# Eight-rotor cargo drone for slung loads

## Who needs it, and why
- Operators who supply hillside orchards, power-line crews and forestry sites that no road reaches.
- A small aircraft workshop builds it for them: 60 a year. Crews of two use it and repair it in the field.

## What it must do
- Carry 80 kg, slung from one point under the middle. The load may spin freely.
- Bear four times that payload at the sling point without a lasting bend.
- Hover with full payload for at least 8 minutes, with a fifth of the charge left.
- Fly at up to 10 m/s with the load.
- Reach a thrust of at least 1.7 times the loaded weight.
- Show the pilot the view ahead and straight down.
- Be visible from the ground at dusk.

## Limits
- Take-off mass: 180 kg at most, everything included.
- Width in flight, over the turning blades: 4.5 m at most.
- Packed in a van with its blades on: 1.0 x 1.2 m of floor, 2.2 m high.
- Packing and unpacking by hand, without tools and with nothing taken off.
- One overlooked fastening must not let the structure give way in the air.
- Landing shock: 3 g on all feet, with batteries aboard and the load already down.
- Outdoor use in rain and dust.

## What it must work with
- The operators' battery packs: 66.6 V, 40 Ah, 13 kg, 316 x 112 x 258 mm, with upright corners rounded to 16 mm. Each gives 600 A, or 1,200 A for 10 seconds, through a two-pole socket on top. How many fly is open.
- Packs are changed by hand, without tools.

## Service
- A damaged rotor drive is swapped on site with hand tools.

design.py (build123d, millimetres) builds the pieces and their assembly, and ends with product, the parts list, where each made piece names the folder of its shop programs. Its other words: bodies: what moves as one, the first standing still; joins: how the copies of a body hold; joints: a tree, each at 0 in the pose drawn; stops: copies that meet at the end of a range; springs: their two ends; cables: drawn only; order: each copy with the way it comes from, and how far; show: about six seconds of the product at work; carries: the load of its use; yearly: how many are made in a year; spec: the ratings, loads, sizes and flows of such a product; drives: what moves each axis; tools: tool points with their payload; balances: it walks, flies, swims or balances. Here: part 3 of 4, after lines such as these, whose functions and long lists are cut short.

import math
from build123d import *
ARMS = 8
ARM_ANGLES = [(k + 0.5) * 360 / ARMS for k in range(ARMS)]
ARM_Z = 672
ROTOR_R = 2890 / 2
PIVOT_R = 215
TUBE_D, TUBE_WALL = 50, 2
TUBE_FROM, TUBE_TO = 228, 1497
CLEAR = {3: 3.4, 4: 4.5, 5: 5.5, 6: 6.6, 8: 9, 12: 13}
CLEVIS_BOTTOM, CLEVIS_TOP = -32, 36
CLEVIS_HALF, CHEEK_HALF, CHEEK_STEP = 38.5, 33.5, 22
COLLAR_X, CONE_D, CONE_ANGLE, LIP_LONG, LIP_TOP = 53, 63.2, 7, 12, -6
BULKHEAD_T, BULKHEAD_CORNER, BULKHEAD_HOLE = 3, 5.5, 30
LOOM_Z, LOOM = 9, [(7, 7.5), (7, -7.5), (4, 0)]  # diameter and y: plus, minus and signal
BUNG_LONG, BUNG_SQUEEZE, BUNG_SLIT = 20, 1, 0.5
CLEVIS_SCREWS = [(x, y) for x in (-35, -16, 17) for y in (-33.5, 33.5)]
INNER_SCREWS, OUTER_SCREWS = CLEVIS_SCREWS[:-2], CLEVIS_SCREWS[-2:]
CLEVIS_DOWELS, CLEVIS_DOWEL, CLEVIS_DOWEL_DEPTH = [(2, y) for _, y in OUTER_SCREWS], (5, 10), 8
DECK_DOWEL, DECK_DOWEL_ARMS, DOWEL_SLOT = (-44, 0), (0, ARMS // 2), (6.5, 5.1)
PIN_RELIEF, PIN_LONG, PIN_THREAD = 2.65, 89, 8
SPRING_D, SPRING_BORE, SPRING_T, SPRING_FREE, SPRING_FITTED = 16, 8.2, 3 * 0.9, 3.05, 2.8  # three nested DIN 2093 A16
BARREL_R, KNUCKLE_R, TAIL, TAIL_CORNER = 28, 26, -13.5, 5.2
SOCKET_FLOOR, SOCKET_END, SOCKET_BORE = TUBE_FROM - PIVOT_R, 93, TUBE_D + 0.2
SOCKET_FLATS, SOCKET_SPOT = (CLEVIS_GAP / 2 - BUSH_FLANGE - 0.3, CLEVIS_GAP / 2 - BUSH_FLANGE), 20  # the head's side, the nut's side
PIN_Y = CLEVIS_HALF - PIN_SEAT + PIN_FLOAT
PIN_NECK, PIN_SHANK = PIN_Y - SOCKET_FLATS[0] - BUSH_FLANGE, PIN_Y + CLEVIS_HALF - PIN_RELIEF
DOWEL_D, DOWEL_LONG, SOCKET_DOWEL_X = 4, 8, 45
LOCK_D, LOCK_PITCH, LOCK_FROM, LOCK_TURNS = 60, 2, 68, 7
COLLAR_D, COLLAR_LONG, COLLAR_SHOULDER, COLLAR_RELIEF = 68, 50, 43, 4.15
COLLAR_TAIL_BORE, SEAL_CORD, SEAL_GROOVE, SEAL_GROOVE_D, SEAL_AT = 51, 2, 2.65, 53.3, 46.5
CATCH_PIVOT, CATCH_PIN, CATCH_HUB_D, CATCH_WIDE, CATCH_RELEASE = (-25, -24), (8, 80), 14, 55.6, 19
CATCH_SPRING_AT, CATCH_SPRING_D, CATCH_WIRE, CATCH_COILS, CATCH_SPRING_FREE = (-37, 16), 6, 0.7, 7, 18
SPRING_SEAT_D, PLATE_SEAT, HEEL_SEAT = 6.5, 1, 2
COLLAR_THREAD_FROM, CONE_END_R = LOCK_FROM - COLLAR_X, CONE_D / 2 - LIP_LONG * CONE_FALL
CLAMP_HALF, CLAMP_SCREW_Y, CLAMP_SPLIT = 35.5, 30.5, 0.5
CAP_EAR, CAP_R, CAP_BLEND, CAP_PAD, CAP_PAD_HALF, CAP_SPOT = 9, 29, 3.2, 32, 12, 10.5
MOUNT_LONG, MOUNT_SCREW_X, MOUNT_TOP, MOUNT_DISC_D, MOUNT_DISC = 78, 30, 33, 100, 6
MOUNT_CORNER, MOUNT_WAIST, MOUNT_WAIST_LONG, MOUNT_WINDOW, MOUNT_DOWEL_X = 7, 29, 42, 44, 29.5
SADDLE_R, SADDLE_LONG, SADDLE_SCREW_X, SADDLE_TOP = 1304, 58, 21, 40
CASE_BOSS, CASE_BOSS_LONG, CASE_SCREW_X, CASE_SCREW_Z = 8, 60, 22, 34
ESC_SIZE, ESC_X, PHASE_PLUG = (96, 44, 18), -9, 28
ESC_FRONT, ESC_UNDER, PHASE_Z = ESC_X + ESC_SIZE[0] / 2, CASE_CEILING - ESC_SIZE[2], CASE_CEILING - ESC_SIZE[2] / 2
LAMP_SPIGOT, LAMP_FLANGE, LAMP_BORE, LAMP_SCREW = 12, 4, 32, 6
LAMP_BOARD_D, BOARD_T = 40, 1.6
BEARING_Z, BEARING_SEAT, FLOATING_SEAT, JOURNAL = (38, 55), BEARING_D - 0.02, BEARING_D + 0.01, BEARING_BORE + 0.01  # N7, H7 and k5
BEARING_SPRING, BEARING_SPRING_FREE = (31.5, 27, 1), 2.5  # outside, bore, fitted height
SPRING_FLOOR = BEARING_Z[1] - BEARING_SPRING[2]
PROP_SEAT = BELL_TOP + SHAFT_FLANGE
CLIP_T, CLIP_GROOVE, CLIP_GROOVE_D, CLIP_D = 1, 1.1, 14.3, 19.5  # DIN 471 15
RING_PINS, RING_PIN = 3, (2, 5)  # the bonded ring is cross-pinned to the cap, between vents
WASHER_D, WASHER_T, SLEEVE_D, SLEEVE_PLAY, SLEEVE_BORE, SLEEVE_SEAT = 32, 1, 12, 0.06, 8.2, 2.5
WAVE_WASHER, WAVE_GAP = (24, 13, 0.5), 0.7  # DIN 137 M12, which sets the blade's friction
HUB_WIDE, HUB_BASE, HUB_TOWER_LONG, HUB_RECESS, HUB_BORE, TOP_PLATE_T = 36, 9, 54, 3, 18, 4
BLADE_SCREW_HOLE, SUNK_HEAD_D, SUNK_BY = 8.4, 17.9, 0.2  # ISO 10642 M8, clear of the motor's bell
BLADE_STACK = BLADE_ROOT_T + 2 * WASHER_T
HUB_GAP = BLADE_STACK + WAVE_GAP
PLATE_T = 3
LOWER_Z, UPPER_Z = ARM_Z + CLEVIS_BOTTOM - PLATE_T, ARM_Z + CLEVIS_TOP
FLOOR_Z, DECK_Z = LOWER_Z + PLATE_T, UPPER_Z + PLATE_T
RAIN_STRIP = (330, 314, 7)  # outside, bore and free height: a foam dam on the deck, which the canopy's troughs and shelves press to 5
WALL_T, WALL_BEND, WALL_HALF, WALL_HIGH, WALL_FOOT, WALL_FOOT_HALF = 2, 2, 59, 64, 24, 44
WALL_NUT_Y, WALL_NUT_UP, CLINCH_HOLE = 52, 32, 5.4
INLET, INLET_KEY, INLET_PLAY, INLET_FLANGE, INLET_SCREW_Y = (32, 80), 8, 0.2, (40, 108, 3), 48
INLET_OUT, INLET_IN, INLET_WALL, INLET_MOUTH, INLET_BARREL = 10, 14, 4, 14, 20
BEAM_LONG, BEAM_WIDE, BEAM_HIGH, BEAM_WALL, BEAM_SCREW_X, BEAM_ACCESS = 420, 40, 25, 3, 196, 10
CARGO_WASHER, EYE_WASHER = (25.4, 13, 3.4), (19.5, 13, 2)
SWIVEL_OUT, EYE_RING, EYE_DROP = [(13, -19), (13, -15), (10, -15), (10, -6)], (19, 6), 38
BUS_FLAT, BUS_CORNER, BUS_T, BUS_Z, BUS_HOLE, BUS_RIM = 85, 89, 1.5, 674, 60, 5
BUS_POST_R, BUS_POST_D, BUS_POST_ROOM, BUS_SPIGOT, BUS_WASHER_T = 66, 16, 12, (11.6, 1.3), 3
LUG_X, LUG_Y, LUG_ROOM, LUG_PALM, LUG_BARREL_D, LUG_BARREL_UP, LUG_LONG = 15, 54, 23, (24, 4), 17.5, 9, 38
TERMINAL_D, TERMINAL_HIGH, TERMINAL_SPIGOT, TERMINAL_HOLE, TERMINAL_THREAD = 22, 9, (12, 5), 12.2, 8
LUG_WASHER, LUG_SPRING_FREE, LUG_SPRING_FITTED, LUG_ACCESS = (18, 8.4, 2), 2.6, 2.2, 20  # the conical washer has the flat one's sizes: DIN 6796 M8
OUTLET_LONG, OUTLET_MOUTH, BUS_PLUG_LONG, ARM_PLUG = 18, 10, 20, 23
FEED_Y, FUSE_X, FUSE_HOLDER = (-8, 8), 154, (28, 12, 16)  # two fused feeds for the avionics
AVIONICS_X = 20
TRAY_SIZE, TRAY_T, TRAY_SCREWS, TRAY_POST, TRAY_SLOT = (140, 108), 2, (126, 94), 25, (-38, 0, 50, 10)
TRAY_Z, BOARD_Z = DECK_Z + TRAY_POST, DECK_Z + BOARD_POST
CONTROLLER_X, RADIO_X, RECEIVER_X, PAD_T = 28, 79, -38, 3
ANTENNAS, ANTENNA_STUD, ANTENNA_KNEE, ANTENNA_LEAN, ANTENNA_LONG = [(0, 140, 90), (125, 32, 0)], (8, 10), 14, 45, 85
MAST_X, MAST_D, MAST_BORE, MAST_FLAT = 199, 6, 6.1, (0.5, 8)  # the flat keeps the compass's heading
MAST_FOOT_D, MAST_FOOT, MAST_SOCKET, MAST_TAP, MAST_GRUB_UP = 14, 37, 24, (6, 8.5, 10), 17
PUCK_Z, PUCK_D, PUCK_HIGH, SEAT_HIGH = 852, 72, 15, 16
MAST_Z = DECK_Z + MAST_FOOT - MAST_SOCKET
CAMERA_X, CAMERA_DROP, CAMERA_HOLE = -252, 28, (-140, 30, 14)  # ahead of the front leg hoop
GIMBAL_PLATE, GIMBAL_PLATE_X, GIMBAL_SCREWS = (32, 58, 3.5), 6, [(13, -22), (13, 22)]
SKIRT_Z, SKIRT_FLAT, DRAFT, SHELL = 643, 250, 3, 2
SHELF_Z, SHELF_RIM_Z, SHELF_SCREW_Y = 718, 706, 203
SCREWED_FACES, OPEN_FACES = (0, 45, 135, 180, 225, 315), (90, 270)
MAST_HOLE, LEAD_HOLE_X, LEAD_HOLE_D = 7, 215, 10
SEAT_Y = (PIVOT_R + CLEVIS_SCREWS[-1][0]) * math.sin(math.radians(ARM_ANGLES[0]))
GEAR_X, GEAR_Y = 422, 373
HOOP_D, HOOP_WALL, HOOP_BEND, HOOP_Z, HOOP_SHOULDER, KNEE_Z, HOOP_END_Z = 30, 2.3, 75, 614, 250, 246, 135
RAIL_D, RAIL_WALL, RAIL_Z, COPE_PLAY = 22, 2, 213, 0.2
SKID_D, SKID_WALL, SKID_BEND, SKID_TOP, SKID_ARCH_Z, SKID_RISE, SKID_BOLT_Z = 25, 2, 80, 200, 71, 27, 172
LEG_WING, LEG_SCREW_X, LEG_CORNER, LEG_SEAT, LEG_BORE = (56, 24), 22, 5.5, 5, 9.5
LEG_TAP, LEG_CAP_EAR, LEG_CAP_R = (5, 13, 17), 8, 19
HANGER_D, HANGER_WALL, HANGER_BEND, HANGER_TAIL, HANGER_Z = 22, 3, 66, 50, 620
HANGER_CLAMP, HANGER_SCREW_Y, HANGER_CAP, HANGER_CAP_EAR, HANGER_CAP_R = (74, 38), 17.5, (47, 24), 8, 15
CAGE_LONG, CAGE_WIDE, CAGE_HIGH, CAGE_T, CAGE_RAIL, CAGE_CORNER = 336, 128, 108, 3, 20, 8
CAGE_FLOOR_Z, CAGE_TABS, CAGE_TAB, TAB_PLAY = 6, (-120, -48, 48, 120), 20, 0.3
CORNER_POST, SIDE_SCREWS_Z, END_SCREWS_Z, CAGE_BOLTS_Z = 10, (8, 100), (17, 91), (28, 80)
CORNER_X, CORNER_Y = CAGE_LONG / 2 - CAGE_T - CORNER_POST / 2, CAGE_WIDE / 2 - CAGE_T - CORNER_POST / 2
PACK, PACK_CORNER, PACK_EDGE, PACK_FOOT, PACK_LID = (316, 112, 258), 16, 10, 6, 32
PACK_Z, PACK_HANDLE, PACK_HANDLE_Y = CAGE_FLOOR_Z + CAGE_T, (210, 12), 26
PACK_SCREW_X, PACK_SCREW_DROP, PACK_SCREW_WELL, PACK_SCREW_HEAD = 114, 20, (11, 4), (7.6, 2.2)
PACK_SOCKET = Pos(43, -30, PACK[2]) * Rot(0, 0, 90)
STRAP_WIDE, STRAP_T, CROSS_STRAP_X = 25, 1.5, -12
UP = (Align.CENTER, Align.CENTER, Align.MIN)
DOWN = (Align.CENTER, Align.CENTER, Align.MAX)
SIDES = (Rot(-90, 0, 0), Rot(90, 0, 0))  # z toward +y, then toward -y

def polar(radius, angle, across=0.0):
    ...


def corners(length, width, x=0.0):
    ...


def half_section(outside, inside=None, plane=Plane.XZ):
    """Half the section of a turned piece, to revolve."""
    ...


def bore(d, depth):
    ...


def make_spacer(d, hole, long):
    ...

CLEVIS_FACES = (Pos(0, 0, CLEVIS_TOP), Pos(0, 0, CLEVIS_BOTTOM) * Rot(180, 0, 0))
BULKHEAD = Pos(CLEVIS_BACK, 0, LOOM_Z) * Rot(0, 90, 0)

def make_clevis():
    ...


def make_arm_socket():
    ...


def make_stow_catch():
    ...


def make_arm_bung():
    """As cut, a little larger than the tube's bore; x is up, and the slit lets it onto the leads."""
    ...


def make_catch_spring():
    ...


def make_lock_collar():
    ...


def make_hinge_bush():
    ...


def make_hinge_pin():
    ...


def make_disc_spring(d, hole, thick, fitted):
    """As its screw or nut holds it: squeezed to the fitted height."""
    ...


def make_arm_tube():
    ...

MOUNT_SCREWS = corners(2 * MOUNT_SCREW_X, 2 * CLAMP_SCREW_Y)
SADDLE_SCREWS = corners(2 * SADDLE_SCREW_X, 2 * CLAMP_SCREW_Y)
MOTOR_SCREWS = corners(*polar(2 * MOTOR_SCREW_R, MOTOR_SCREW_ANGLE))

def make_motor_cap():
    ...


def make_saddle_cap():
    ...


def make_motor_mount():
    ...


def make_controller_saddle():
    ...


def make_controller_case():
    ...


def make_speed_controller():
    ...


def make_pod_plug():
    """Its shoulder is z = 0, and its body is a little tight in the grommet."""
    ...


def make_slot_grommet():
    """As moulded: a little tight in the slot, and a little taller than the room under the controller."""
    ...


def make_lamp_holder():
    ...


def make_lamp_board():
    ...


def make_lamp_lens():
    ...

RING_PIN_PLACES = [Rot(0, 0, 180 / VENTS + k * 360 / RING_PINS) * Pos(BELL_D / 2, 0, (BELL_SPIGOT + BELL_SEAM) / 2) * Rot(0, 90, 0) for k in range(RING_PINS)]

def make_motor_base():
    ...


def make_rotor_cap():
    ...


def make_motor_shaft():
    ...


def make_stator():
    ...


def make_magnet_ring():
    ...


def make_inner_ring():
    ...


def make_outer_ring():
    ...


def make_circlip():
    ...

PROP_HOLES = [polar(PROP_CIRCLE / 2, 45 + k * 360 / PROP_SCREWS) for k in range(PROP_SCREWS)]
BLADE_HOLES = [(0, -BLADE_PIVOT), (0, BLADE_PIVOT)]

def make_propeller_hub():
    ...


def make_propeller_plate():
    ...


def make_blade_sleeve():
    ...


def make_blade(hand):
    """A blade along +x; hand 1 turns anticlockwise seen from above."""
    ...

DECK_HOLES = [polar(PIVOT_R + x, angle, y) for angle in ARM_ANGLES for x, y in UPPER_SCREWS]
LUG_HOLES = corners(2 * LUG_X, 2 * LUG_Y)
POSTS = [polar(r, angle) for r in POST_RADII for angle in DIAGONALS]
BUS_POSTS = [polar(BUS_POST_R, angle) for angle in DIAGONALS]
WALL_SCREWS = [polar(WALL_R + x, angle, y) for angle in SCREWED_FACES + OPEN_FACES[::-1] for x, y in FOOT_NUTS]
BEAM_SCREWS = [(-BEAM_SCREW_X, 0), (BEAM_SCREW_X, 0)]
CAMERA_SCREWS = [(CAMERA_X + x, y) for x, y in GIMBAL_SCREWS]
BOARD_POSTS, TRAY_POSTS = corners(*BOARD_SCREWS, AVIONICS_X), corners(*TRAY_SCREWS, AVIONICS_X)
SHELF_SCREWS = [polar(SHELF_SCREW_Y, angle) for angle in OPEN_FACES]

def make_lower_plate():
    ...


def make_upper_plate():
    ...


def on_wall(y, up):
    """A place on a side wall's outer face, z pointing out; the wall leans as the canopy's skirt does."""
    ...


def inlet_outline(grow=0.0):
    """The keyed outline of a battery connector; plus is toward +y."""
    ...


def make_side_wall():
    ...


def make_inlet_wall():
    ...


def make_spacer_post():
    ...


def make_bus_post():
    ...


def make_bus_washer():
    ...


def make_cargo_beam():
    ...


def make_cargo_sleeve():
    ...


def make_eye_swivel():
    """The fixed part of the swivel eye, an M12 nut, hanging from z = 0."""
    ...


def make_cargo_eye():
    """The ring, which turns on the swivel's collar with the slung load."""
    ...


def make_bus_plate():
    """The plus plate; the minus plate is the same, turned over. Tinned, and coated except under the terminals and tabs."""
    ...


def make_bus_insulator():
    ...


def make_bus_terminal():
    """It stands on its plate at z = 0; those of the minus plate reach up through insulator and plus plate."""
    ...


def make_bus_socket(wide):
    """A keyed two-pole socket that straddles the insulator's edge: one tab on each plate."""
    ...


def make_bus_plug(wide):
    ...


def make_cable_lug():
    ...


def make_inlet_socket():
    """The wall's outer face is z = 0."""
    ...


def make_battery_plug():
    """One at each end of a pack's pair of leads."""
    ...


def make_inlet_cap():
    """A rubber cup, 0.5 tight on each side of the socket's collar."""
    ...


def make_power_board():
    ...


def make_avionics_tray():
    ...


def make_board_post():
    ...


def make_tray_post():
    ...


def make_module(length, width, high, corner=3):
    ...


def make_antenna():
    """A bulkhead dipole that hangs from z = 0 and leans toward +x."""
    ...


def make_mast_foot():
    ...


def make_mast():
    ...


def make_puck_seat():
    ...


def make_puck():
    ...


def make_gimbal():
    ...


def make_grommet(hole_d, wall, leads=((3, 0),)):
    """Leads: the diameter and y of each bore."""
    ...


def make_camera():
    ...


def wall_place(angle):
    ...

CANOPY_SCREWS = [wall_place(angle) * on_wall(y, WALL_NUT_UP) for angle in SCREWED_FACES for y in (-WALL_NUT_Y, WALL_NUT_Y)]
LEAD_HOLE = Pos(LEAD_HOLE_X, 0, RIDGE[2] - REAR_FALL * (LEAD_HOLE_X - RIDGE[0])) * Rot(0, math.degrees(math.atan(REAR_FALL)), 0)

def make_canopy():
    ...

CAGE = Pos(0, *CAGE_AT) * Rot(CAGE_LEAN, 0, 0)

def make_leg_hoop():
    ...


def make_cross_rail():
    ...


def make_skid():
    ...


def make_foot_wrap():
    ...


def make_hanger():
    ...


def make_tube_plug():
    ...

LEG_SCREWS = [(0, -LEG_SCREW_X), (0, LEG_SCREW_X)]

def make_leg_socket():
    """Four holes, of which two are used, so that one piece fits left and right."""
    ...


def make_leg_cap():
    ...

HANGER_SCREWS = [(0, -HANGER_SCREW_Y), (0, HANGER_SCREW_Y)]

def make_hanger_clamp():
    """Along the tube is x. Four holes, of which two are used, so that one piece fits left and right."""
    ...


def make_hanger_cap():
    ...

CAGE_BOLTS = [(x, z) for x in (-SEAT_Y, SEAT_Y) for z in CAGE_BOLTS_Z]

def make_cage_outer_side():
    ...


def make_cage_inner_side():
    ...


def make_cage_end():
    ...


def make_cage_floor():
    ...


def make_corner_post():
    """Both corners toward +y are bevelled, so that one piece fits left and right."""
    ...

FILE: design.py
def make_battery_pack():
    with BuildPart() as pack:
        with BuildSketch():
            RectangleRounded(*PACK[:2], PACK_CORNER)
        extrude(amount=PACK[2])
        fillet(pack.edges().group_by(Axis.Z)[-1], PACK_EDGE)
        fillet(pack.edges().group_by(Axis.Z)[0], PACK_FOOT)
        with BuildSketch(Plane.XY.offset(PACK[2] - PACK_LID)):
            Rectangle(PACK[0] + 2, PACK[1] + 2)
            RectangleRounded(PACK[0] - 2, PACK[1] - 2, PACK_CORNER - 1, mode=Mode.SUBTRACT)
        extrude(amount=1.5, mode=Mode.SUBTRACT)
        # the lid's screws lie sunk in both long faces
        for side in SIDES:
            with Locations(*[Pos(x, 0, PACK[2] - PACK_LID - PACK_SCREW_DROP) * side * Pos(0, 0, PACK[1] / 2) for x in (-PACK_SCREW_X, PACK_SCREW_X)]):
                bore(*PACK_SCREW_WELL)
                with Locations((0, 0, -PACK_SCREW_WELL[1])):
                    Cylinder(PACK_SCREW_HEAD[0] / 2, PACK_SCREW_HEAD[1], align=UP)
        with BuildSketch(Plane(PACK_SOCKET)):
            add(inlet_outline(-INLET_WALL))
        extrude(amount=-INLET_MOUTH, mode=Mode.SUBTRACT)
        with BuildSketch(Plane.XZ.offset(-PACK_HANDLE_Y)):
            with Locations((0, PACK[2])):
                Trapezoid(*PACK_HANDLE, 25, align=(Align.CENTER, Align.MIN))
                Trapezoid(PACK_HANDLE[0] - 50, PACK_HANDLE[1] - 5, 25, align=(Align.CENTER, Align.MIN), mode=Mode.SUBTRACT)
        extrude(amount=10, both=True)
    return pack.part


def make_strap(rails, pack, top):
    """Webbing over the pack, looped round the cage's top rail at each end."""
    with BuildPart() as strap:
        with BuildSketch(Plane.XZ):
            for grow, mode in ((STRAP_T, Mode.ADD), (0, Mode.SUBTRACT)):
                side = [(rails / 2 - CAGE_T - STRAP_T + grow, CAGE_HIGH - CAGE_RAIL), (rails / 2 - CAGE_T - STRAP_T + grow, CAGE_HIGH + STRAP_T), (pack / 2 + grow, top + grow)]
                with BuildSketch(mode=mode) as band:
                    Polygon(*side, *[(-x, z) for x, z in side[::-1]], align=None)
                    fillet(band.vertices().group_by(Axis.Y)[-1], PACK_EDGE + grow)
            with Locations(*[(side * (rails - CAGE_T) / 2, CAGE_HIGH - CAGE_RAIL / 2) for side in (-1, 1)]):
                Rectangle(CAGE_T + 2 * STRAP_T, CAGE_RAIL + 2 * STRAP_T)
                Rectangle(CAGE_T, CAGE_RAIL, mode=Mode.SUBTRACT)
        extrude(amount=STRAP_WIDE / 2, both=True)
    return strap.part


# ================================================================ standard parts
def make_cap_screw(d, long):
    """ISO 4762"""
    head, key = {3: (5.5, 2.5), 4: (7, 3), 5: (8.5, 4), 8: (13, 6)}[d]
    with BuildPart() as screw:
        revolve(half_section([(0.4 * d, -long), (d / 2, 0.1 * d - long), (d / 2, 0), (head / 2, 0), (head / 2, 0.9 * d), (head / 2 - 0.08 * d, d)]), Axis.Z)
        with BuildSketch(Plane.XY.offset(d)):
            RegularPolygon(key / 2, 6, major_radius=False)
        extrude(amount=-0.55 * d, mode=Mode.SUBTRACT)
    return screw.part


def make_button_screw(d, long):
    """ISO 7380"""
    head, key = {3: (5.7, 2), 4: (7.6, 2.5), 5: (9.5, 3), 6: (10.5, 4)}[d]
    high = 0.55 * d
    with BuildPart() as screw:
        revolve(half_section([(0.4 * d, -long), (d / 2, 0.1 * d - long), (d / 2, 0), (head / 2, 0), (head / 2, 0.15 * high), (0.45 * head, 0.4 * high), (0.21 * head, high)]), Axis.Z)
        with BuildSketch(Plane.XY.offset(high)):
            RegularPolygon(key / 2, 6, major_radius=False)
        extrude(amount=-0.6 * high, mode=Mode.SUBTRACT)
    return screw.part


def make_sunk_screw(d, long):
    """ISO 10642"""
    with BuildPart() as screw:
        revolve(half_section([(0.4 * d, -long), (d / 2, 0.1 * d - long), (d / 2, (d - SUNK_HEAD_D) / 2), (SUNK_HEAD_D / 2, 0)]), Axis.Z)
        with BuildSketch():
            RegularPolygon(2.5, 6, major_radius=False)
        extrude(amount=-3.5, mode=Mode.SUBTRACT)
    return screw.part


def make_set_screw(d, long):
    """ISO 4026"""
    with BuildPart() as screw:
        revolve(half_section([(0.38 * d, -long), (d / 2, 0.12 * d - long), (d / 2, 0)]), Axis.Z)
        with BuildSketch():
            RegularPolygon(d / 4, 6, major_radius=False)
        extrude(amount=-2, mode=Mode.SUBTRACT)
    return screw.part


def make_hexagon_bolt(d, long, flats, head):
    """ISO 4017"""
    with BuildPart() as bolt:
        with BuildSketch():
            RegularPolygon(flats / 2, 6, major_radius=False)
        extrude(amount=head)
        Cylinder(d / 2, long, align=DOWN)
    return bolt.part


def make_nut(d):
    """ISO 7040, with its nylon insert"""
    flats, high, overall = {5: (8, 4.7, 6.2), 8: (13, 6.8, 9.2)}[d]
    with BuildPart() as nut:
        with BuildSketch():
            RegularPolygon(flats / 2, 6, major_radius=False)
        extrude(amount=high)
        Cylinder(0.45 * flats, overall, align=UP)
        Cylinder(d / 2, overall, align=UP, mode=Mode.SUBTRACT)
    return nut.part


def make_flange_nut():
    """DIN 6926 M8, with its nylon insert"""
    with BuildPart() as nut:
        revolve(half_section([(8.95, 0), (8.95, 1.2), (5.85, 2.6), (5.85, 9.4)]), Axis.Z)
        with BuildSketch():
            RegularPolygon(6.5, 6, major_radius=False)
        extrude(amount=7.6)
        Cylinder(4, 9.4, align=UP, mode=Mode.SUBTRACT)
    return nut.part


def make_thin_nut():
    """ISO 4035 M8"""
    with BuildPart() as nut:
        with BuildSketch():
            RegularPolygon(6.5, 6, major_radius=False)
            Circle(4, mode=Mode.SUBTRACT)
        extrude(amount=4)
    return nut.part


def make_clinch_nut():
    with BuildPart() as nut:
        revolve(half_section([(CLINCH_HOLE / 2, -0.9), (CLINCH_HOLE / 2, 0), (3.95, 0), (3.95, 2)], [(2, -0.9), (2, 2)]), Axis.Z)
    return nut.part


def make_dowel(d, long):
    """ISO 2338 and ISO 8734"""
    with BuildPart() as dowel:
        Cylinder(d / 2, long, align=UP)
        chamfer(dowel.edges().filter_by(GeomType.CIRCLE), 0.1 * d)
    return dowel.part


def make_collar_seal():
    with BuildPart() as seal:
        Torus((TUBE_D + SEAL_CORD) / 2, SEAL_CORD / 2)
    return seal.part


# ================================================================ places
OUTWARD, FLIP, UPRIGHT = Rot(0, 90, 0), Rot(180, 0, 0), Rot(90, 0, 0)
TURNS = (Rot(0, 0, 180), Rot(0, 0, 0))  # the near side, then the far side
ARM_PLACES = [Rot(0, 0, angle) * Pos(0, 0, ARM_Z) for angle in ARM_ANGLES]
FOLDS = [arm * Pos(PIVOT_R, 0, 0) for arm in ARM_PLACES]
SADDLES = [arm * Pos(SADDLE_R, 0, 0) for arm in ARM_PLACES]
MOTORS = [arm * Pos(ROTOR_R, 0, 0) for arm in ARM_PLACES]
LAMPS = [arm * Pos(TUBE_TO, 0, 0) * OUTWARD for arm in ARM_PLACES]
HUBS = [motor * Pos(0, 0, PROP_SEAT) for motor in MOTORS]
PIVOTS = [hub * Pos(x, y, HUB_BASE) for hub in HUBS for x, y in BLADE_HOLES]
BLADES = [pivot * Pos(0, 0, BLADE_STACK / 2) * Rot(0, 0, 180) for pivot in PIVOTS]
LEG_ARMS, HANGER_ARMS = (0, 3, 4, 7), (1, 2, 5, 6)
LEG_SEATS = [Pos(*polar(PIVOT_R + CLEVIS_SCREWS[-1][0], ARM_ANGLES[k]), HOOP_Z) * Rot(0, 0, 90) for k in LEG_ARMS]
HANGER_SEATS = [Pos(*polar(PIVOT_R + CLEVIS_SCREWS[-1][0], ARM_ANGLES[k]), HANGER_Z) * Rot(0, 0, 90) for k in HANGER_ARMS]
FEET = [Pos(x, y, SKID_BOLT_Z) for x in (-GEAR_X, GEAR_X) for y in (-GEAR_Y, GEAR_Y)]
CAGES = [turn * CAGE for turn in TURNS]
CAGE_MIDDLES = [cage * Pos(0, CAGE_WIDE / 2, 0) for cage in CAGES]
PACK_PLUG = CAGE_MIDDLES[0] * Pos(0, 0, PACK_Z) * PACK_SOCKET
INLETS = [wall_place(angle) * on_wall(0, WALL_NUT_UP) for angle in OPEN_FACES[::-1]]
INLET_SCREWS = [inlet * Pos(0, y, 0) for inlet in INLETS for y in (-INLET_SCREW_Y, INLET_SCREW_Y)]
BUS_MIDDLE = BUS_Z + 1.5 * BUS_T
POLES = [Pos(0, 0, BUS_MIDDLE) * Rot(0, flip, 0) for flip in (0, 180)]  # plus, then minus
TERMINALS = [turn * Pos(x, LUG_Y, BUS_Z + z) for x, z in ((-LUG_X, 3 * BUS_T), (LUG_X, BUS_T)) for turn in TURNS]
LUGS = [terminal * Pos(0, 0, TERMINAL_HIGH) for terminal in TERMINALS]
OUTLETS = [Rot(0, 0, angle) * Pos(BUS_FLAT + BUS_RIM, 0, BUS_MIDDLE) for angle in ARM_ANGLES]
FEEDS = [Pos(BUS_CORNER + BUS_RIM, y, BUS_MIDDLE) for y in FEED_Y]
BUS_WASHER_Z = BUS_Z + 3 * BUS_T + BUS_WASHER_T
CATCH_SPRINGS = [fold * Pos(*CATCH_SPRING_AT, CLEVIS_BOTTOM - PLATE_SEAT) for fold in FOLDS]
EYE_Z = LOWER_Z - EYE_WASHER[2]
BUNG_END = SOCKET_DOWEL_X + DOWEL_D / 2 + BUNG_LONG  # it stops on the socket's dowel

if __name__ == "__main__":
    clevis, arm_socket, lock_collar, collar_seal = make_clevis(), make_arm_socket(), make_lock_collar(), make_collar_seal()
    hinge_bush, hinge_pin, arm_tube, dowel = make_hinge_bush(), make_hinge_pin(), make_arm_tube(), make_dowel(DOWEL_D, DOWEL_LONG)
    hinge_spring, arm_bung, fold_grommet = make_disc_spring(SPRING_D, SPRING_BORE, SPRING_T, SPRING_FITTED), make_arm_bung(), make_grommet(BULKHEAD_HOLE, BULKHEAD_T, LOOM)

    stow_catch, catch_spring, catch_pin, clevis_dowel = make_stow_catch(), make_catch_spring(), make_dowel(*CATCH_PIN), make_dowel(*CLEVIS_DOWEL)
    motor_mount, motor_cap, saddle, saddle_cap = make_motor_mount(), make_motor_cap(), make_controller_saddle(), make_saddle_cap()
    case, speed_controller, phase_plug, slot_grommet = make_controller_case(), make_speed_controller(), make_bus_plug(PHASE_PLUG), make_slot_grommet()
    pod_plug, lamp_holder, lamp_board, lamp_lens = make_pod_plug(), make_lamp_holder(), make_lamp_board(), make_lamp_lens()
    motor_base, rotor_cap, motor_shaft, stator, magnet_ring = make_motor_base(), make_rotor_cap(), make_motor_shaft(), make_stator(), make_magnet_ring()
    inner_ring, outer_ring, circlip, bearing_spring, ring_pin = make_inner_ring(), make_outer_ring(), make_circlip(), make_spacer(*BEARING_SPRING), make_dowel(*RING_PIN)
    propeller_hub, propeller_plate, blade_sleeve, wave_washer = make_propeller_hub(), make_propeller_plate(), make_blade_sleeve(), make_spacer(*WAVE_WASHER)
    left_blade, right_blade, blade_washer = make_blade(1), make_blade(-1), make_spacer(WASHER_D, SLEEVE_D + 0.2, WASHER_T)
    side_wall, inlet_wall, spacer_post, bus_post, bus_plate = make_side_wall(), make_inlet_wall(), make_spacer_post(), make_bus_post(), make_bus_plate()
    arm_outlet, arm_plug, cable_lug, bus_washer = make_bus_socket(ARM_PLUG), make_bus_plug(ARM_PLUG), make_cable_lug(), make_bus_washer()
    bus_terminal, lug_washer, lug_spring, deck_plug = make_bus_terminal(), make_spacer(*LUG_WASHER), make_disc_spring(*LUG_WASHER, LUG_SPRING_FITTED), make_grommet(LUG_ACCESS, PLATE_T, ())
    feed_outlet, feed_plug, fuse_holder = make_bus_socket(12), make_bus_plug(12), make_module(*FUSE_HOLDER)
    inlet_socket, battery_plug = make_inlet_socket(), make_battery_plug()
    board_post, tray_post, antenna, shelf_spacer = make_board_post(), make_tray_post(), make_antenna(), make_spacer(8, CLEAR[3], SHELF_Z - SHELL - DECK_Z)
    leg_hoop, cross_rail, skid, foot_wrap, hanger, tube_plug = make_leg_hoop(), make_cross_rail(), make_skid(), make_foot_wrap(), make_hanger(), make_tube_plug()
    leg_socket, leg_cap, hanger_clamp, hanger_cap = make_leg_socket(), make_leg_cap(), make_hanger_clamp(), make_hanger_cap()
    outer_side, inner_side, cage_end, cage_floor, corner_post = make_cage_outer_side(), make_cage_inner_side(), make_cage_end(), make_cage_floor(), make_corner_post()
    cap = {size: make_cap_screw(*size) for size in ((3, 30), (5, 14), (5, 16), (5, 20), (5, 30), (5, 40), (8, 20))}
    button = {size: make_button_screw(*size) for size in ((3, 6), (3, 8), (3, 10), (3, 12), (4, 8), (4, 12), (4, 16), (5, 12), (5, 35), (5, 40), (6, 10))}
    m5_nut, m8_nut, clinch_nut, flange_nut, thin_nut, blade_screw = make_nut(5), make_nut(8), make_clinch_nut(), make_flange_nut(), make_thin_nut(), make_sunk_screw(8, 40)
    tray_top = TRAY_Z + TRAY_T

    assembly = Compound(children=[
        Pos(0, 0, LOWER_Z) * make_lower_plate(),  # Lower plate-1
        Pos(0, 0, UPPER_Z) * make_upper_plate(),  # Upper plate-1
        *[wall_place(angle) * side_wall for angle in SCREWED_FACES],  # Side wall
        *[wall_place(angle) * inlet_wall for angle in OPEN_FACES[::-1]],  # Inlet wall
        *[Pos(x, y, FLOOR_Z + WALL_T) * clinch_nut for x, y in WALL_SCREWS],  # Foot nut
        *[Pos(x, y, LOWER_Z) * FLIP * button[4, 8] for x, y in WALL_SCREWS],  # Wall screw
        *[place * Pos(0, 0, -WALL_T) * FLIP * clinch_nut for place in CANOPY_SCREWS],  # Clinch nut
        *[Pos(x, y, FLOOR_Z) * spacer_post for x, y in POSTS],  # Spacer post
        *[Pos(x, y, LOWER_Z) * FLIP * button[4, 12] for x, y in POSTS + BUS_POSTS],  # Lower post screw
        *[Pos(x, y, DECK_Z) * button[4, 12] for x, y in POSTS],  # Upper post screw
        Pos(0, 0, FLOOR_Z) * make_cargo_beam(),  # Cargo beam-1
        *[Pos(x, y, FLOOR_Z + BEAM_WALL) * cap[5, 16] for x, y in BEAM_SCREWS],  # Beam screw
        *[Pos(x, y, LOWER_Z) * FLIP * m5_nut for x, y in BEAM_SCREWS],  # Beam nut
        Pos(0, 0, FLOOR_Z + BEAM_WALL) * make_cargo_sleeve(),  # Cargo sleeve-1
        Pos(0, 0, FLOOR_Z + BEAM_HIGH) * make_spacer(*CARGO_WASHER),  # Cargo washer-1
        Pos(0, 0, FLOOR_Z + BEAM_HIGH + CARGO_WASHER[2]) * make_hexagon_bolt(12, 45, 18, 7.5),  # Cargo bolt-1
        Pos(0, 0, EYE_Z) * make_spacer(*EYE_WASHER),  # Eye washer-1
        Pos(0, 0, EYE_Z) * make_eye_swivel(),  # Eye swivel-1
        Pos(0, 0, EYE_Z) * make_cargo_eye(),  # Cargo eye-1
        *[Pos(x, y, FLOOR_Z) * bus_post for x, y in BUS_POSTS],  # Bus post
        Pos(0, 0, BUS_Z + BUS_T) * make_bus_insulator(),  # Bus insulator-1
        *[pole * Pos(0, 0, BUS_T / 2) * bus_plate for pole in POLES],  # Bus plate
        *[Pos(x, y, BUS_WASHER_Z) * FLIP * bus_washer for x, y in BUS_POSTS],  # Bus washer
        *[Pos(x, y, BUS_WASHER_Z) * button[4, 16] for x, y in BUS_POSTS],  # Bus screw
        *[terminal * bus_terminal for terminal in TERMINALS],  # Bus terminal
        *[lug * cable_lug for lug in LUGS],  # Cable lug
        *[lug * Pos(0, 0, LUG_PALM[1]) * lug_washer for lug in LUGS],  # Lug washer
        *[lug * Pos(0, 0, LUG_PALM[1] + LUG_WASHER[2]) * lug_spring for lug in LUGS],  # Lug spring
        *[lug * Pos(0, 0, LUG_PALM[1] + LUG_WASHER[2] + LUG_SPRING_FITTED) * cap[8, 20] for lug in LUGS],  # Lug screw
        *[Pos(x, y, DECK_Z) * FLIP * deck_plug for x, y in LUG_HOLES],  # Deck plug
        Pos(0, 0, DECK_Z) * make_spacer(*RAIN_STRIP),  # Rain strip-1
        *[outlet * arm_outlet for outlet in OUTLETS],  # Arm outlet
        *[outlet * Pos(OUTLET_LONG, 0, 0) * arm_plug for outlet in OUTLETS],  # Arm plug
        *[feed * feed_outlet for feed in FEEDS],  # Avionics outlet
        *[feed * Pos(OUTLET_LONG, 0, 0) * feed_plug for feed in FEEDS],  # Avionics plug
        *[Pos(FUSE_X, y, FLOOR_Z + BEAM_HIGH) * fuse_holder for y in FEED_Y],  # Avionics fuse
        *[inlet * inlet_socket for inlet in INLETS],  # Inlet socket
        *[place * Pos(0, 0, -WALL_T) * FLIP * clinch_nut for place in INLET_SCREWS],  # Inlet nut
        *[place * Pos(0, 0, INLET_FLANGE[2]) * button[4, 8] for place in INLET_SCREWS],  # Inlet screw
        INLETS[0] * Pos(0, 0, INLET_OUT) * battery_plug,  # Inlet plug-1
        INLETS[1] * Pos(0, 0, INLET_OUT) * make_inlet_cap(),  # Inlet cap-1
        *[Pos(x, y, DECK_Z) * board_post for x, y in BOARD_POSTS],  # Board post
        Pos(AVIONICS_X, 0, BOARD_Z) * make_power_board(),  # Power board-1
        *[Pos(x, y, BOARD_Z + BOARD_T) * button[3, 12] for x, y in BOARD_POSTS],  # Board screw
        *[Pos(x, y, DECK_Z) * tray_post for x, y in TRAY_POSTS],  # Tray post
        Pos(AVIONICS_X, 0, TRAY_Z) * make_avionics_tray(),  # Avionics tray-1
        *[Pos(x, y, tray_top) * cap[3, 30] for x, y in TRAY_POSTS],  # Tray screw
        Pos(CONTROLLER_X, 0, tray_top) * make_module(70, 46, PAD_T),  # Damping pad-1
        Pos(CONTROLLER_X, 0, tray_top + PAD_T) * make_module(76, 52, 20, 5),  # Flight controller-1
        Pos(RADIO_X, 0, tray_top) * make_module(20, 52, 12),  # Radio-1
        Pos(RECEIVER_X, 0, tray_top) * make_module(22, 28, 8),  # Backup receiver-1
        *[Pos(x, y, LOWER_Z) * Rot(0, 0, angle) * antenna for x, y, angle in ANTENNAS],  # Radio antenna
        *[Pos(x, y, FLOOR_Z) * thin_nut for x, y, _ in ANTENNAS],  # Antenna nut
        Pos(MAST_X, 0, DECK_Z) * make_mast_foot(),  # Mast foot-1
        Pos(MAST_X, 0, UPPER_Z) * FLIP * button[6, 10],  # Mast screw-1
        Pos(MAST_X, 0, MAST_Z) * make_mast(),  # Mast-1
        Pos(MAST_X + MAST_D / 2 - MAST_FLAT[0] + 5, 0, DECK_Z + MAST_GRUB_UP) * OUTWARD * make_set_screw(4, 5),  # Mast set screw-1
        Pos(MAST_X, 0, PUCK_Z - SEAT_HIGH) * make_puck_seat(),  # Puck seat-1
        Pos(MAST_X, 0, PUCK_Z) * make_puck(),  # Satellite puck-1
        Pos(CAMERA_X, 0, LOWER_Z) * make_gimbal(),  # Gimbal-1
        Pos(CAMERA_X, 0, LOWER_Z - CAMERA_DROP) * make_camera(),  # Camera-1
        *[Pos(x, y, LOWER_Z - GIMBAL_PLATE[2]) * FLIP * button[3, 6] for x, y in CAMERA_SCREWS],  # Gimbal screw
        Pos(*CAMERA_HOLE[:2], LOWER_Z) * make_grommet(CAMERA_HOLE[2], PLATE_T),  # Camera grommet-1
        Location() * make_canopy(),  # Canopy-1
        LEAD_HOLE * FLIP * make_grommet(LEAD_HOLE_D, SHELL),  # Canopy grommet-1
        *[place * Pos(0, 0, SHELL) * button[4, 8] for place in CANOPY_SCREWS],  # Canopy screw
        *[Pos(x, y, DECK_Z) * shelf_spacer for x, y in SHELF_SCREWS],  # Shelf spacer
        *[Pos(x, y, SHELF_Z) * button[3, 10] for x, y in SHELF_SCREWS],  # Shelf screw

        *[fold * clevis for fold in FOLDS],  # Clevis
        *[fold * CLEVIS_FACES[1] * Pos(x, y, PLATE_T - CLEVIS_DOWEL[1]) * clevis_dowel for fold in FOLDS for x, y in CLEVIS_DOWELS],  # Clevis dowel
        *[FOLDS[k] * CLEVIS_FACES[0] * Pos(*DECK_DOWEL, PLATE_T - CLEVIS_DOWEL[1]) * clevis_dowel for k in DECK_DOWEL_ARMS],  # Deck dowel
        *[fold * BULKHEAD * fold_grommet for fold in FOLDS],  # Fold grommet
        *[fold * stow_catch for fold in FOLDS],  # Stow catch
        *[fold * Pos(CATCH_PIVOT[0], CATCH_PIN[1] / 2, CATCH_PIVOT[1]) * UPRIGHT * catch_pin for fold in FOLDS],  # Catch pin
        *[place * catch_spring for place in CATCH_SPRINGS],  # Catch spring
        *[Pos(x, y, DECK_Z) * button[5, 12] for x, y in DECK_HOLES],  # Upper clevis screw
        *[fold * Pos(x, y, CLEVIS_BOTTOM - PLATE_T) * FLIP * button[5, 12] for fold in FOLDS for x, y in INNER_SCREWS],  # Lower clevis screw
        *[fold * Pos(0, PIN_Y, 0) * UPRIGHT * Rot(0, 0, 30) * hinge_pin for fold in FOLDS],  # Hinge pin
        *[fold * Pos(0, -CLEVIS_HALF, 0) * UPRIGHT * hinge_spring for fold in FOLDS],  # Hinge spring
        *[fold * Pos(0, -CLEVIS_HALF - SPRING_FITTED, 0) * UPRIGHT * m8_nut for fold in FOLDS],  # Hinge nut
        *[fold * arm_socket for fold in FOLDS],  # Arm socket
        *[fold * side * Pos(0, 0, flat) * hinge_bush for fold in FOLDS for side, flat in zip(SIDES, SOCKET_FLATS)],  # Hinge bush
        *[fold * Pos(SOCKET_DOWEL_X, 0, BARREL_R - 0.1 - DOWEL_LONG) * dowel for fold in FOLDS],  # Socket dowel
        *[fold * Pos(COLLAR_X, 0, 0) * OUTWARD * lock_collar for fold in FOLDS],  # Lock collar
        *[fold * Pos(COLLAR_X + SEAL_AT, 0, 0) * OUTWARD * collar_seal for fold in FOLDS],  # Collar seal
        *[arm * arm_tube for arm in ARM_PLACES],  # Arm tube
        *[fold * Pos(BUNG_END, 0, 0) * Rot(0, -90, 0) * arm_bung for fold in FOLDS],  # Arm bung
        *[place * saddle for place in SADDLES],  # Controller saddle
        *[place * saddle_cap for place in SADDLES],  # Saddle cap
        *[place * Pos(x, y, -CLAMP_SPLIT - CAP_EAR) * FLIP * cap[5, 20] for place in SADDLES for x, y in SADDLE_SCREWS],  # Saddle screw
        *[place * case for place in SADDLES],  # Controller case
        *[place * Pos(ESC_X, 0, PHASE_Z) * speed_controller for place in SADDLES],  # Speed controller
        *[place * Pos(ESC_FRONT, 0, PHASE_Z) * phase_plug for place in SADDLES],  # Phase plug
        *[place * Pos(0, 0, ESC_UNDER) * pod_plug for place in SADDLES],  # Pod plug
        *[place * slot_grommet for place in SADDLES],  # Slot grommet
        *[place * Pos(x, 0, CASE_SCREW_Z) * side * Pos(0, 0, CLAMP_HALF) * button[4, 12] for place in SADDLES for side in SIDES for x in (-CASE_SCREW_X, CASE_SCREW_X)],  # Case screw
        *[motor * motor_mount for motor in MOTORS],  # Motor mount
        *[motor * Pos(MOUNT_DOWEL_X, 0, TUBE_D / 2 - TUBE_WALL - 0.5) * dowel for motor in MOTORS],  # Mount dowel
        *[motor * motor_cap for motor in MOTORS],  # Motor cap
        *[motor * Pos(x, y, -CLAMP_SPLIT - CAP_EAR) * FLIP * cap[5, 20] for motor in MOTORS for x, y in MOUNT_SCREWS],  # Mount screw
        *[motor * Pos(x, y, MOUNT_TOP - MOUNT_DISC) * FLIP * cap[5, 14] for motor in MOTORS for x, y in MOTOR_SCREWS],  # Motor screw
        *[lamp * lamp_holder for lamp in LAMPS],  # Lamp holder
        *[lamp * Pos(0, 0, -LAMP_SCREW) * side * Pos(0, 0, TUBE_D / 2) * button[3, 8] for lamp in LAMPS for side in SIDES],  # Lamp screw
        *[lamp * Pos(0, 0, LAMP_FLANGE - BOARD_T) * lamp_board for lamp in LAMPS],  # Lamp board
        *[lamp * lamp_lens for lamp in LAMPS],  # Lamp lens
        *[motor * motor_base for motor in MOTORS],  # Motor base
        *[motor * stator for motor in MOTORS],  # Stator
        *[motor * Pos(0, 0, z) * outer_ring for motor in MOTORS for z in BEARING_Z],  # Bearing outer ring
        *[motor * Pos(0, 0, z) * inner_ring for motor in MOTORS for z in BEARING_Z],  # Bearing inner ring
        *[motor * Pos(0, 0, SPRING_FLOOR) * bearing_spring for motor in MOTORS],  # Bearing spring
        *[motor * motor_shaft for motor in MOTORS],  # Motor shaft
        *[motor * Pos(0, 0, BEARING_Z[0] - CLIP_GROOVE) * circlip for motor in MOTORS],  # Circlip
        *[motor * rotor_cap for motor in MOTORS],  # Rotor cap
        *[motor * magnet_ring for motor in MOTORS],  # Magnet ring
        *[motor * place * FLIP * ring_pin for motor in MOTORS for place in RING_PIN_PLACES],  # Ring pin
        *[hub * propeller_hub for hub in HUBS],  # Propeller hub
        *[hub * Pos(0, 0, HUB_BASE + HUB_GAP) * propeller_plate for hub in HUBS],  # Propeller plate
        *[hub * Pos(x, y, HUB_BASE + HUB_GAP + TOP_PLATE_T) * cap[5, 40] for hub in HUBS for x, y in PROP_HOLES],  # Hub screw
        *[pivot * Pos(0, 0, -SLEEVE_SEAT) * blade_sleeve for pivot in PIVOTS],  # Blade sleeve
        *[pivot * blade_washer for pivot in PIVOTS],  # Lower blade washer
        *[pivot * Pos(0, 0, BLADE_STACK - WASHER_T) * blade_washer for pivot in PIVOTS],  # Upper blade washer
        *[pivot * Pos(0, 0, BLADE_STACK) * wave_washer for pivot in PIVOTS],  # Blade spring
        *[pivot * Pos(0, 0, SUNK_BY - HUB_BASE) * FLIP * blade_screw for pivot in PIVOTS],  # Blade screw
        *[pivot * Pos(0, 0, HUB_GAP + TOP_PLATE_T) * flange_nut for pivot in PIVOTS],  # Blade nut
        *[place * left_blade for n, place in enumerate(BLADES) if n % 4 < 2],  # CCW blade
        *[place * right_blade for n, place in enumerate(BLADES) if n % 4 > 1],  # CW blade

        *[seat * leg_socket for seat in LEG_SEATS],  # Leg socket
        *[FOLDS[k] * Pos(x, y, LOWER_Z - LEG_SEAT - ARM_Z) * FLIP * cap[5, 20] for k in LEG_ARMS for x, y in OUTER_SCREWS],  # Leg socket screw
        *[seat * leg_cap for seat in LEG_SEATS],  # Leg cap
        *[seat * Pos(x, y, -CLAMP_SPLIT - LEG_CAP_EAR) * FLIP * cap[5, 20] for seat in LEG_SEATS for x, y in LEG_SCREWS],  # Leg cap screw
        *[turn * leg_hoop for turn in TURNS],  # Leg hoop
        *[Pos(x, 0, RAIL_Z) * Rot(0, 0, 90) * cross_rail for x in (-GEAR_X, GEAR_X)],  # Cross rail
        *[Pos(0, y, 0) * skid for y in (-GEAR_Y, GEAR_Y)],  # Skid
        *[Pos(0, y, 0) * turn * foot_wrap for y in (-GEAR_Y, GEAR_Y) for turn in TURNS],  # Foot wrap
        *[foot * SIDES[1 - n % 2] * Pos(0, 0, HOOP_D / 2) * button[5, 40] for n, foot in enumerate(FEET)],  # Skid screw
        *[foot * SIDES[n % 2] * Pos(0, 0, HOOP_D / 2) * m5_nut for n, foot in enumerate(FEET)],  # Skid nut
        *[seat * hanger_clamp for seat in HANGER_SEATS],  # Hanger clamp
        *[FOLDS[k] * Pos(x, y, HANGER_Z + CLAMP_SPLIT - ARM_Z) * FLIP * cap[5, 30] for k in HANGER_ARMS for x, y in OUTER_SCREWS],  # Hanger screw
        *[seat * hanger_cap for seat in HANGER_SEATS],  # Hanger cap
        *[seat * Pos(x, y, -CLAMP_SPLIT - HANGER_CAP_EAR) * FLIP * cap[5, 20] for seat in HANGER_SEATS for x, y in HANGER_SCREWS],  # Hanger cap screw
        *[Pos(x, 0, 0) * hanger for x in (-SEAT_Y, SEAT_Y)],  # Hanger
        *[cage * Pos(x, -HANGER_D / 2, -HANGER_TAIL) * tube_plug for cage in CAGES for x in (-SEAT_Y, SEAT_Y)],  # Tube plug
        *[cage * Pos(0, CAGE_T, 0) * UPRIGHT * inner_side for cage in CAGES],  # Cage inner side
        *[cage * Pos(0, CAGE_WIDE, 0) * UPRIGHT * outer_side for cage in CAGES],  # Cage outer side
        *[cage * turn * Pos(CAGE_LONG / 2 - CAGE_T, 0, 0) * Rot(0, 0, 90) * UPRIGHT * cage_end for cage in CAGE_MIDDLES for turn in TURNS],  # Cage end
        *[cage * Pos(0, 0, CAGE_FLOOR_Z) * cage_floor for cage in CAGE_MIDDLES],  # Cage floor
        *[cage * Pos(x, y, 0) * TURNS[y < 0] * corner_post for cage in CAGE_MIDDLES for x, y in corners(2 * CORNER_X, 2 * CORNER_Y)],  # Corner post
        *[cage * turn * Pos(x, CAGE_WIDE / 2, z) * SIDES[0] * button[4, 12] for cage in CAGE_MIDDLES for turn in TURNS for x in (-CORNER_X, CORNER_X) for z in SIDE_SCREWS_Z],  # Cage side screw
        *[cage * turn * Pos(CAGE_LONG / 2, y, z) * OUTWARD * button[4, 12] for cage in CAGE_MIDDLES for turn in TURNS for y in (-CORNER_Y, CORNER_Y) for z in END_SCREWS_Z],  # Cage end screw
        *[cage * Pos(x, CAGE_T, z) * SIDES[0] * button[5, 35] for cage in CAGES for x, z in CAGE_BOLTS],  # Cage bolt
        *[cage * Pos(x, -HANGER_D, z) * SIDES[1] * m5_nut for cage in CAGES for x, z in CAGE_BOLTS],  # Cage nut
        CAGE_MIDDLES[0] * Pos(0, 0, PACK_Z) * make_battery_pack(),  # Battery pack-1
        PACK_PLUG * battery_plug,  # Pack plug-1
        CAGE_MIDDLES[0] * make_strap(CAGE_LONG, PACK[0], PACK_Z + PACK[2]),  # Long strap-1
        CAGE_MIDDLES[0] * Pos(CROSS_STRAP_X, 0, 0) * Rot(0, 0, 90) * make_strap(CAGE_WIDE, PACK[1], PACK_Z + PACK[2] + STRAP_T),  # Cross strap-1
    ])


# ================================================================ product
def made(name, material, finish, **more):
    return {name: {"folder": name.lower().replace(" ", "_"), "material": material, "finish": finish, **more}}


def bought(name, what, finish=None, **more):
    return {name: {"bought": what, **({"finish": finish} if finish else {}), **more}}


def thread(male, d, pitch, start, end):
    return {"male": male, "d": d, "pitch": pitch, "from": start, "to": end}


def some(name, count, k=0):
    """The k-th run of count copies."""
    return [f"{name}-{k * count + n + 1}" for n in range(count)]


def one(name, k=0):
    return f"{name}-{k + 1}"


def at(place, x=0.0, y=0.0, z=0.0):
    return [round(v, 3) for v in (place * Pos(x, y, z)).position]


def way(place, x=0.0, y=0.0, z=0.0):
    return [round(v, 6) for v in ((place * Pos(x, y, z)).position - place.position).normalized()]


def scaled(direction, length):
    return [round(v * length, 3) for v in direction]


def put(copies, side=None, travel=40, **more):
    return {"put": [copies] if isinstance(copies, str) else copies, **({"from": side, "travel": travel} if side else {}), **more}


def blades(k):
    return some("CW blade" if k % 2 else "CCW blade", 2, k // 2)


AL6061, AL7075, AL6063, AL5052 = "aluminium 6061-T6", "aluminium 7075-T6", "aluminium 6063-T6", "aluminium 5052-H32"
BLACK, GLOSS, BRIGHT, STEEL, PLASTIC = "#1d1e21 anodised", "#111114 paint", "aluminium", "stainless steel", "black plastic"
MOTOR = "frameless outrunner motor 11118, 60 rpm/V, 18S, 3 kW, 12.5 N m continuous, 26 N m peak"
GIMBAL = "brushless gimbal motor with 1080p camera, 12 V 3 W"
BATTERY = "lithium battery pack 18S 40 Ah 66.6 V, 15 C and 30 C for 10 s, with protection board, thermistor and time-lag fuse 600 A"
BATTERY_PLUG = "polarised anti-spark battery plug, two poles, 100 V 600 A, 1200 A for 10 s"
SWIVEL = "ball-bearing swivel lifting eye with M12 nut, 500 kg"
ABOVE, BELOW = [0, 0, 1], [0, 0, -1]
UNLOCKED = 360 * LOCK_TURNS
EACH = range(ARMS)

pieces = {
    **made("Lower plate", AL7075, BLACK), **made("Upper plate", AL7075, BLACK), **made("Side wall", AL5052, BLACK), **made("Inlet wall", AL5052, BLACK),
    **made("Spacer post", AL6061, "#a01c1c anodised"), **made("Cargo beam", AL6061, BRIGHT), **made("Cargo sleeve", AL7075, BRIGHT),
    **made("Bus post", "acetal (POM)", "white plastic"), **made("Bus washer", "acetal (POM)", "white plastic"),
    **made("Bus insulator", "phenolic laminate", "#6b4a2b plastic"), **made("Bus plate", "copper", "#e2641a paint"), **made("Bus terminal", "brass C360", "tin"),
    **made("Board post", AL6061, BRIGHT), **made("Tray post", AL6061, BRIGHT), **made("Power board", "FR4", "green"),
    **made("Avionics tray", "phenolic laminate", PLASTIC), **made("Canopy", "ASA", "#f7e018 plastic"),
    **made("Mast foot", AL6061, BLACK), **made("Puck seat", AL6061, BRIGHT),
    **made("Clevis", AL7075, BRIGHT), **made("Hinge bush", "phosphor bronze", "bronze"),
    **made("Stow catch", AL7075, BLACK), **made("Catch spring", "stainless steel 304", STEEL),
    **made("Arm bung", "foam", "black foam"),  # closed-cell EPDM
    **made("Hinge pin", "stainless steel 420", STEEL, threads=[thread(True, PIN_THREAD, 1.25, [0, 0, PIN_LONG], [0, 0, PIN_SHANK + PIN_RELIEF])]),
    **made("Arm socket", AL7075, "#4a4d50 anodised", threads=[thread(True, LOCK_D, LOCK_PITCH, [SOCKET_END, 0, 0], [LOCK_FROM, 0, 0])]),
    **made("Lock collar", AL7075, "#33363b anodised", threads=[thread(False, LOCK_D, LOCK_PITCH, [0, 0, COLLAR_THREAD_FROM], [0, 0, COLLAR_SHOULDER - COLLAR_RELIEF])]),
    **made("Controller saddle", AL6061, BLACK), **made("Saddle cap", AL6063, BLACK), **made("Controller case", AL6061, BLACK),
    **made("Motor mount", AL6061, BLACK), **made("Motor cap", AL6063, BLACK), **made("Motor base", AL6061, BLACK), **made("Rotor cap", AL6061, "#2a2e38 anodised"),
    **made("Motor shaft", "stainless steel 420", STEEL), **made("Lamp holder", AL6061, BLACK), **made("Lamp board", "FR4", "white"), **made("Lamp lens", "PC", "clear"),
    **made("Propeller hub", AL7075, BLACK), **made("Propeller plate", AL7075, BLACK), **made("Blade sleeve", "stainless steel 303", STEEL),
    **made("Leg socket", AL6061, BLACK), **made("Leg cap", AL6061, BLACK), **made("Hanger clamp", AL6061, BLACK), **made("Hanger cap", AL6061, BLACK),
    **made("Leg hoop", AL6061, GLOSS), **made("Cross rail", AL6061, GLOSS), **made("Skid", AL6061, GLOSS), **made("Hanger", AL6061, GLOSS),
    **made("Cage inner side", AL6061, BLACK), **made("Cage outer side", AL6061, BLACK), **made("Cage end", AL6061, BLACK), **made("Cage floor", AL6061, BLACK),
    **made("Corner post", AL6061, BLACK),

    # Carbon tube and rod are bought as plain stock; their slot, holes, chamfers and flat are cut on the supplier's wet router
    **bought("Arm tube", "roll-wrapped carbon fibre tube 50 x 46, cut and drilled to order", "#26282c plastic", material="carbon fibre", grams=590),
    **bought("Mast", "pultruded carbon fibre rod 6, cut to order", "#26282c plastic", material="carbon fibre", grams=5.5),
    **bought("Hinge spring", f"three nested disc springs DIN 2093 A16, {SPRING_FREE} high when free", "blackened steel", material="spring steel", grams=3.2),
    **bought("Stator", MOTOR, "copper", grams=720), **bought("Magnet ring", MOTOR, GLOSS, grams=220),
    **bought("Bearing outer ring", "BEARING 6002"), **bought("Bearing inner ring", "BEARING 6002"),
    **bought("Circlip", "circlip DIN 471 15 x 1", "blackened steel", material="spring steel", grams=1, flexible=True),
    **bought("Bearing spring", f"bearing preload wave spring 27 x 31.5, {BEARING_SPRING_FREE} high when free, 90 N", "blackened steel", material="spring steel", grams=0.8),
    **bought("Speed controller", "potted FOC speed controller 18S 100 A, 200 A peak, PWM and CAN, 12 V lamp output", "#15301c plastic", grams=170),
    **bought("Phase plug", "keyed sealed motor plug, three poles, 100 V 100 A, 200 A peak", PLASTIC, grams=22),
    **bought("Pod plug", "keyed sealed hybrid plug, two poles 100 V 150 A and six signal pins", PLASTIC, grams=20),
    **bought("Fold grommet", "slit rubber grommet for hole 30, plate 3, cables 7, 7 and 4", "black rubber", material="rubber EPDM", grams=5),
    **bought("Deck plug", "blind rubber grommet for hole 20, plate 3", "black rubber", material="rubber EPDM", grams=2.5),
    **bought("Rain strip", "self-adhesive closed-cell foam strip 8 x 7", "black foam", material="foam", grams=8),
    **bought("Slot grommet", "rubber cable grommet for tube 50, slot 31 x 24", "black rubber", material="rubber EPDM", grams=3),
    **bought("CCW blade", "folding propeller blade 42 x 15 inch CCW", "#3c4148 plastic", material="carbon-filled nylon", grams=165),
    **bought("CW blade", "folding propeller blade 42 x 15 inch CW", "#3c4148 plastic", material="carbon-filled nylon", grams=165),
    **bought("Blade spring", "DIN137 M12"),
    **bought("Blade nut", "flanged locknut DIN 6926 M8, class 10", "zinc steel", material="steel", grams=8, threads=[thread(False, 8, 1.25, [0, 0, 0], [0, 0, 9.4])]),
    **bought("Lower blade washer", "PTFE washer 12 x 32 x 1", "white plastic", material="PTFE", grams=1.5),
    **bought("Upper blade washer", "PTFE washer 12 x 32 x 1", "white plastic", material="PTFE", grams=1.5),
    **bought("Collar seal", "ORING 50x2"), **bought("Socket dowel", "ISO2338 4x8"), **bought("Mount dowel", "ISO2338 4x8"),
    **bought("Clevis dowel", "ISO2338 5x10"), **bought("Deck dowel", "ISO2338 5x10"), **bought("Ring pin", "ISO2338 2x5"),
    **bought("Catch pin", "hardened stainless dowel pin ISO 8734 C1 8 x 80", STEEL, material="stainless steel 420", grams=31),
    **bought("Battery pack", BATTERY, "#d4d6cc plastic", grams=13000),
    **bought("Pack plug", BATTERY_PLUG, PLASTIC, grams=150), **bought("Inlet plug", BATTERY_PLUG, PLASTIC, grams=150),
    **bought("Long strap", "hook-and-loop battery strap 25 x 900", "black fabric", material="fabric", grams=25),
    **bought("Cross strap", "hook-and-loop battery strap 25 x 700", "black fabric", material="fabric", grams=18),
    **bought("Inlet socket", "polarised panel socket, two crimp poles, 100 V 600 A, 1200 A for 10 s", PLASTIC, grams=180),
    **bought("Inlet cap", "rubber sealing cap for the panel socket", "black rubber", material="rubber EPDM", grams=10),
    **bought("Cable lug", "crimp cable lug 95 mm2 M8", "tin", material="copper", grams=45),
    **bought("Lug washer", "flat washer M8, 18 x 2", "zinc steel", material="steel", grams=3.1),
    **bought("Lug spring", f"conical spring washer DIN 6796 M8, {LUG_SPRING_FREE} high when free", "zinc steel", material="spring steel", grams=3.1),
    **bought("Arm outlet", "keyed solder socket, two poles, 100 V 150 A", "#e0b000 plastic", grams=14),
    **bought("Arm plug", "keyed cable plug, two poles, 100 V 150 A", "#e0b000 plastic", grams=16),
    **bought("Avionics outlet", "keyed solder socket, two poles, 100 V 15 A", "#e0b000 plastic", grams=3),
    **bought("Avionics plug", "keyed cable plug, two poles, 100 V 15 A", "#e0b000 plastic", grams=3),
    **bought("Avionics fuse", "sealed in-line fuse holder with fuse 3 A 125 V DC, 10 kA", PLASTIC, grams=8),
    **bought("Flight controller", "flight controller with two inertial units and barometer, 5 V 3 W", "#e2641a plastic", grams=90),
    **bought("Damping pad", "adhesive damping pad 70 x 46 x 3", "grey foam", material="foam", grams=3),
    **bought("Radio", "control and video radio 2.4 GHz, 12 V 4 W", "#55585e plastic", grams=35),
    **bought("Radio antenna", "bulkhead dipole antenna 2.4 GHz, M8 stud", PLASTIC, grams=14, threads=[thread(True, ANTENNA_STUD[0], 1.25, [0, 0, ANTENNA_STUD[1]], [0, 0, 0])]),
    **bought("Backup receiver", "satellite receiver module 5 V 0.3 W", "#b9a98a plastic", grams=14),
    **bought("Satellite puck", "satellite receiver with compass 5 V 0.5 W", "white plastic", grams=50),
    **bought("Gimbal", GIMBAL, PLASTIC, grams=45), **bought("Camera", GIMBAL, PLASTIC, grams=50),
    **bought("Eye swivel", SWIVEL, "zinc steel", material="steel", grams=50, threads=[thread(False, 12, 1.75, [0, 0, 0], [0, 0, -14])]),
    **bought("Cargo eye", SWIVEL, "zinc steel", material="steel", grams=150),
    **bought("Foot wrap", "self-adhesive foam strip, 4 thick", "#d5d8de foam", material="foam", grams=8),
    **bought("Tube plug", "rubber plug for tube 22 x 3", "black rubber", material="rubber EPDM", grams=4),
    **bought("Camera grommet", "slit rubber grommet for hole 14, plate 3, cable 3", "black rubber", material="rubber EPDM", grams=1.4),
    **bought("Canopy grommet", "slit rubber grommet for hole 10, plate 2, cable 3", "black rubber", material="rubber EPDM", grams=0.6),
    **bought("Shelf spacer", "nylon spacer 8 x 3.4 x 5", "white plastic", material="PA6", grams=0.2),
    **bought("Cargo washer", "wedge-locking washer pair M12, 25.4 x 3.4", "zinc steel", material="steel", grams=9),
    **bought("Eye washer", "wedge-locking washer pair M12, 19.5 x 2", "zinc steel", material="steel", grams=2.3),
    **bought("Clinch nut", "CLINCH M4"), **bought("Foot nut", "CLINCH M4"), **bought("Inlet nut", "CLINCH M4"),
    **bought("Cargo bolt", "ISO4017 M12x45"), **bought("Antenna nut", "ISO4035 M8"), **bought("Hinge nut", "ISO7040 M8"),
    **{name: {"bought": "ISO7040 M5"} for name in ("Beam nut", "Skid nut", "Cage nut")},
    # Screws are class 10.9, zinc-flaked. Those without a locknut or a conical washer take thread locker, or a nylon patch where they touch plastic.
    **{name: {"bought": standard, "finish": "zinc steel"} for standard, names in {
        "ISO7380 M3x6": ("Gimbal screw",), "ISO7380 M3x8": ("Lamp screw",), "ISO7380 M3x10": ("Shelf screw",), "ISO7380 M3x12": ("Board screw",),
        "ISO7380 M4x8": ("Canopy screw", "Wall screw", "Inlet screw"), "ISO7380 M4x16": ("Bus screw",), "ISO4026 M4x5": ("Mast set screw",),
        "ISO7380 M4x12": ("Lower post screw", "Upper post screw", "Case screw", "Cage side screw", "Cage end screw"),
        "ISO7380 M5x12": ("Upper clevis screw", "Lower clevis screw"), "ISO7380 M5x35": ("Cage bolt",), "ISO7380 M5x40": ("Skid screw",),
        "ISO7380 M6x10": ("Mast screw",), "ISO10642 M8x40": ("Blade screw",), "ISO4762 M3x30": ("Tray screw",),
        "ISO4762 M5x20": ("Saddle screw", "Mount screw", "Leg socket screw", "Leg cap screw", "Hanger cap screw"), "ISO4762 M5x16": ("Beam screw",), "ISO4762 M5x40": ("Hub screw",),
        "ISO4762 M5x30": ("Hanger screw",), "ISO4762 M5x14": ("Motor screw",), "ISO4762 M8x20": ("Lug screw",),
    }.items() for name in names},
}

bodies = {"frame": ["Lower plate-1"], "camera": ["Camera-1"], "eye": ["Cargo eye-1"]}
joints = [{"name": "camera tilt", "type": "hinge", "on": "frame", "moves": "camera", "at": [CAMERA_X, 0, LOWER_Z - CAMERA_DROP], "axis": [0, -1, 0], "range": [-20, 90]},
          {"name": "swivel", "type": "hinge", "on": "frame", "moves": "eye", "at": [0, 0, EYE_Z + SWIVEL_OUT[1][1]], "axis": ABOVE, "holds_by": "load"}]
drives = [{"joint": "camera tilt", "by": ["Gimbal-1", "Camera-1"], "rated": 0.05, "peak": 0.1, "speed": 90}]
stops, springs = [], []
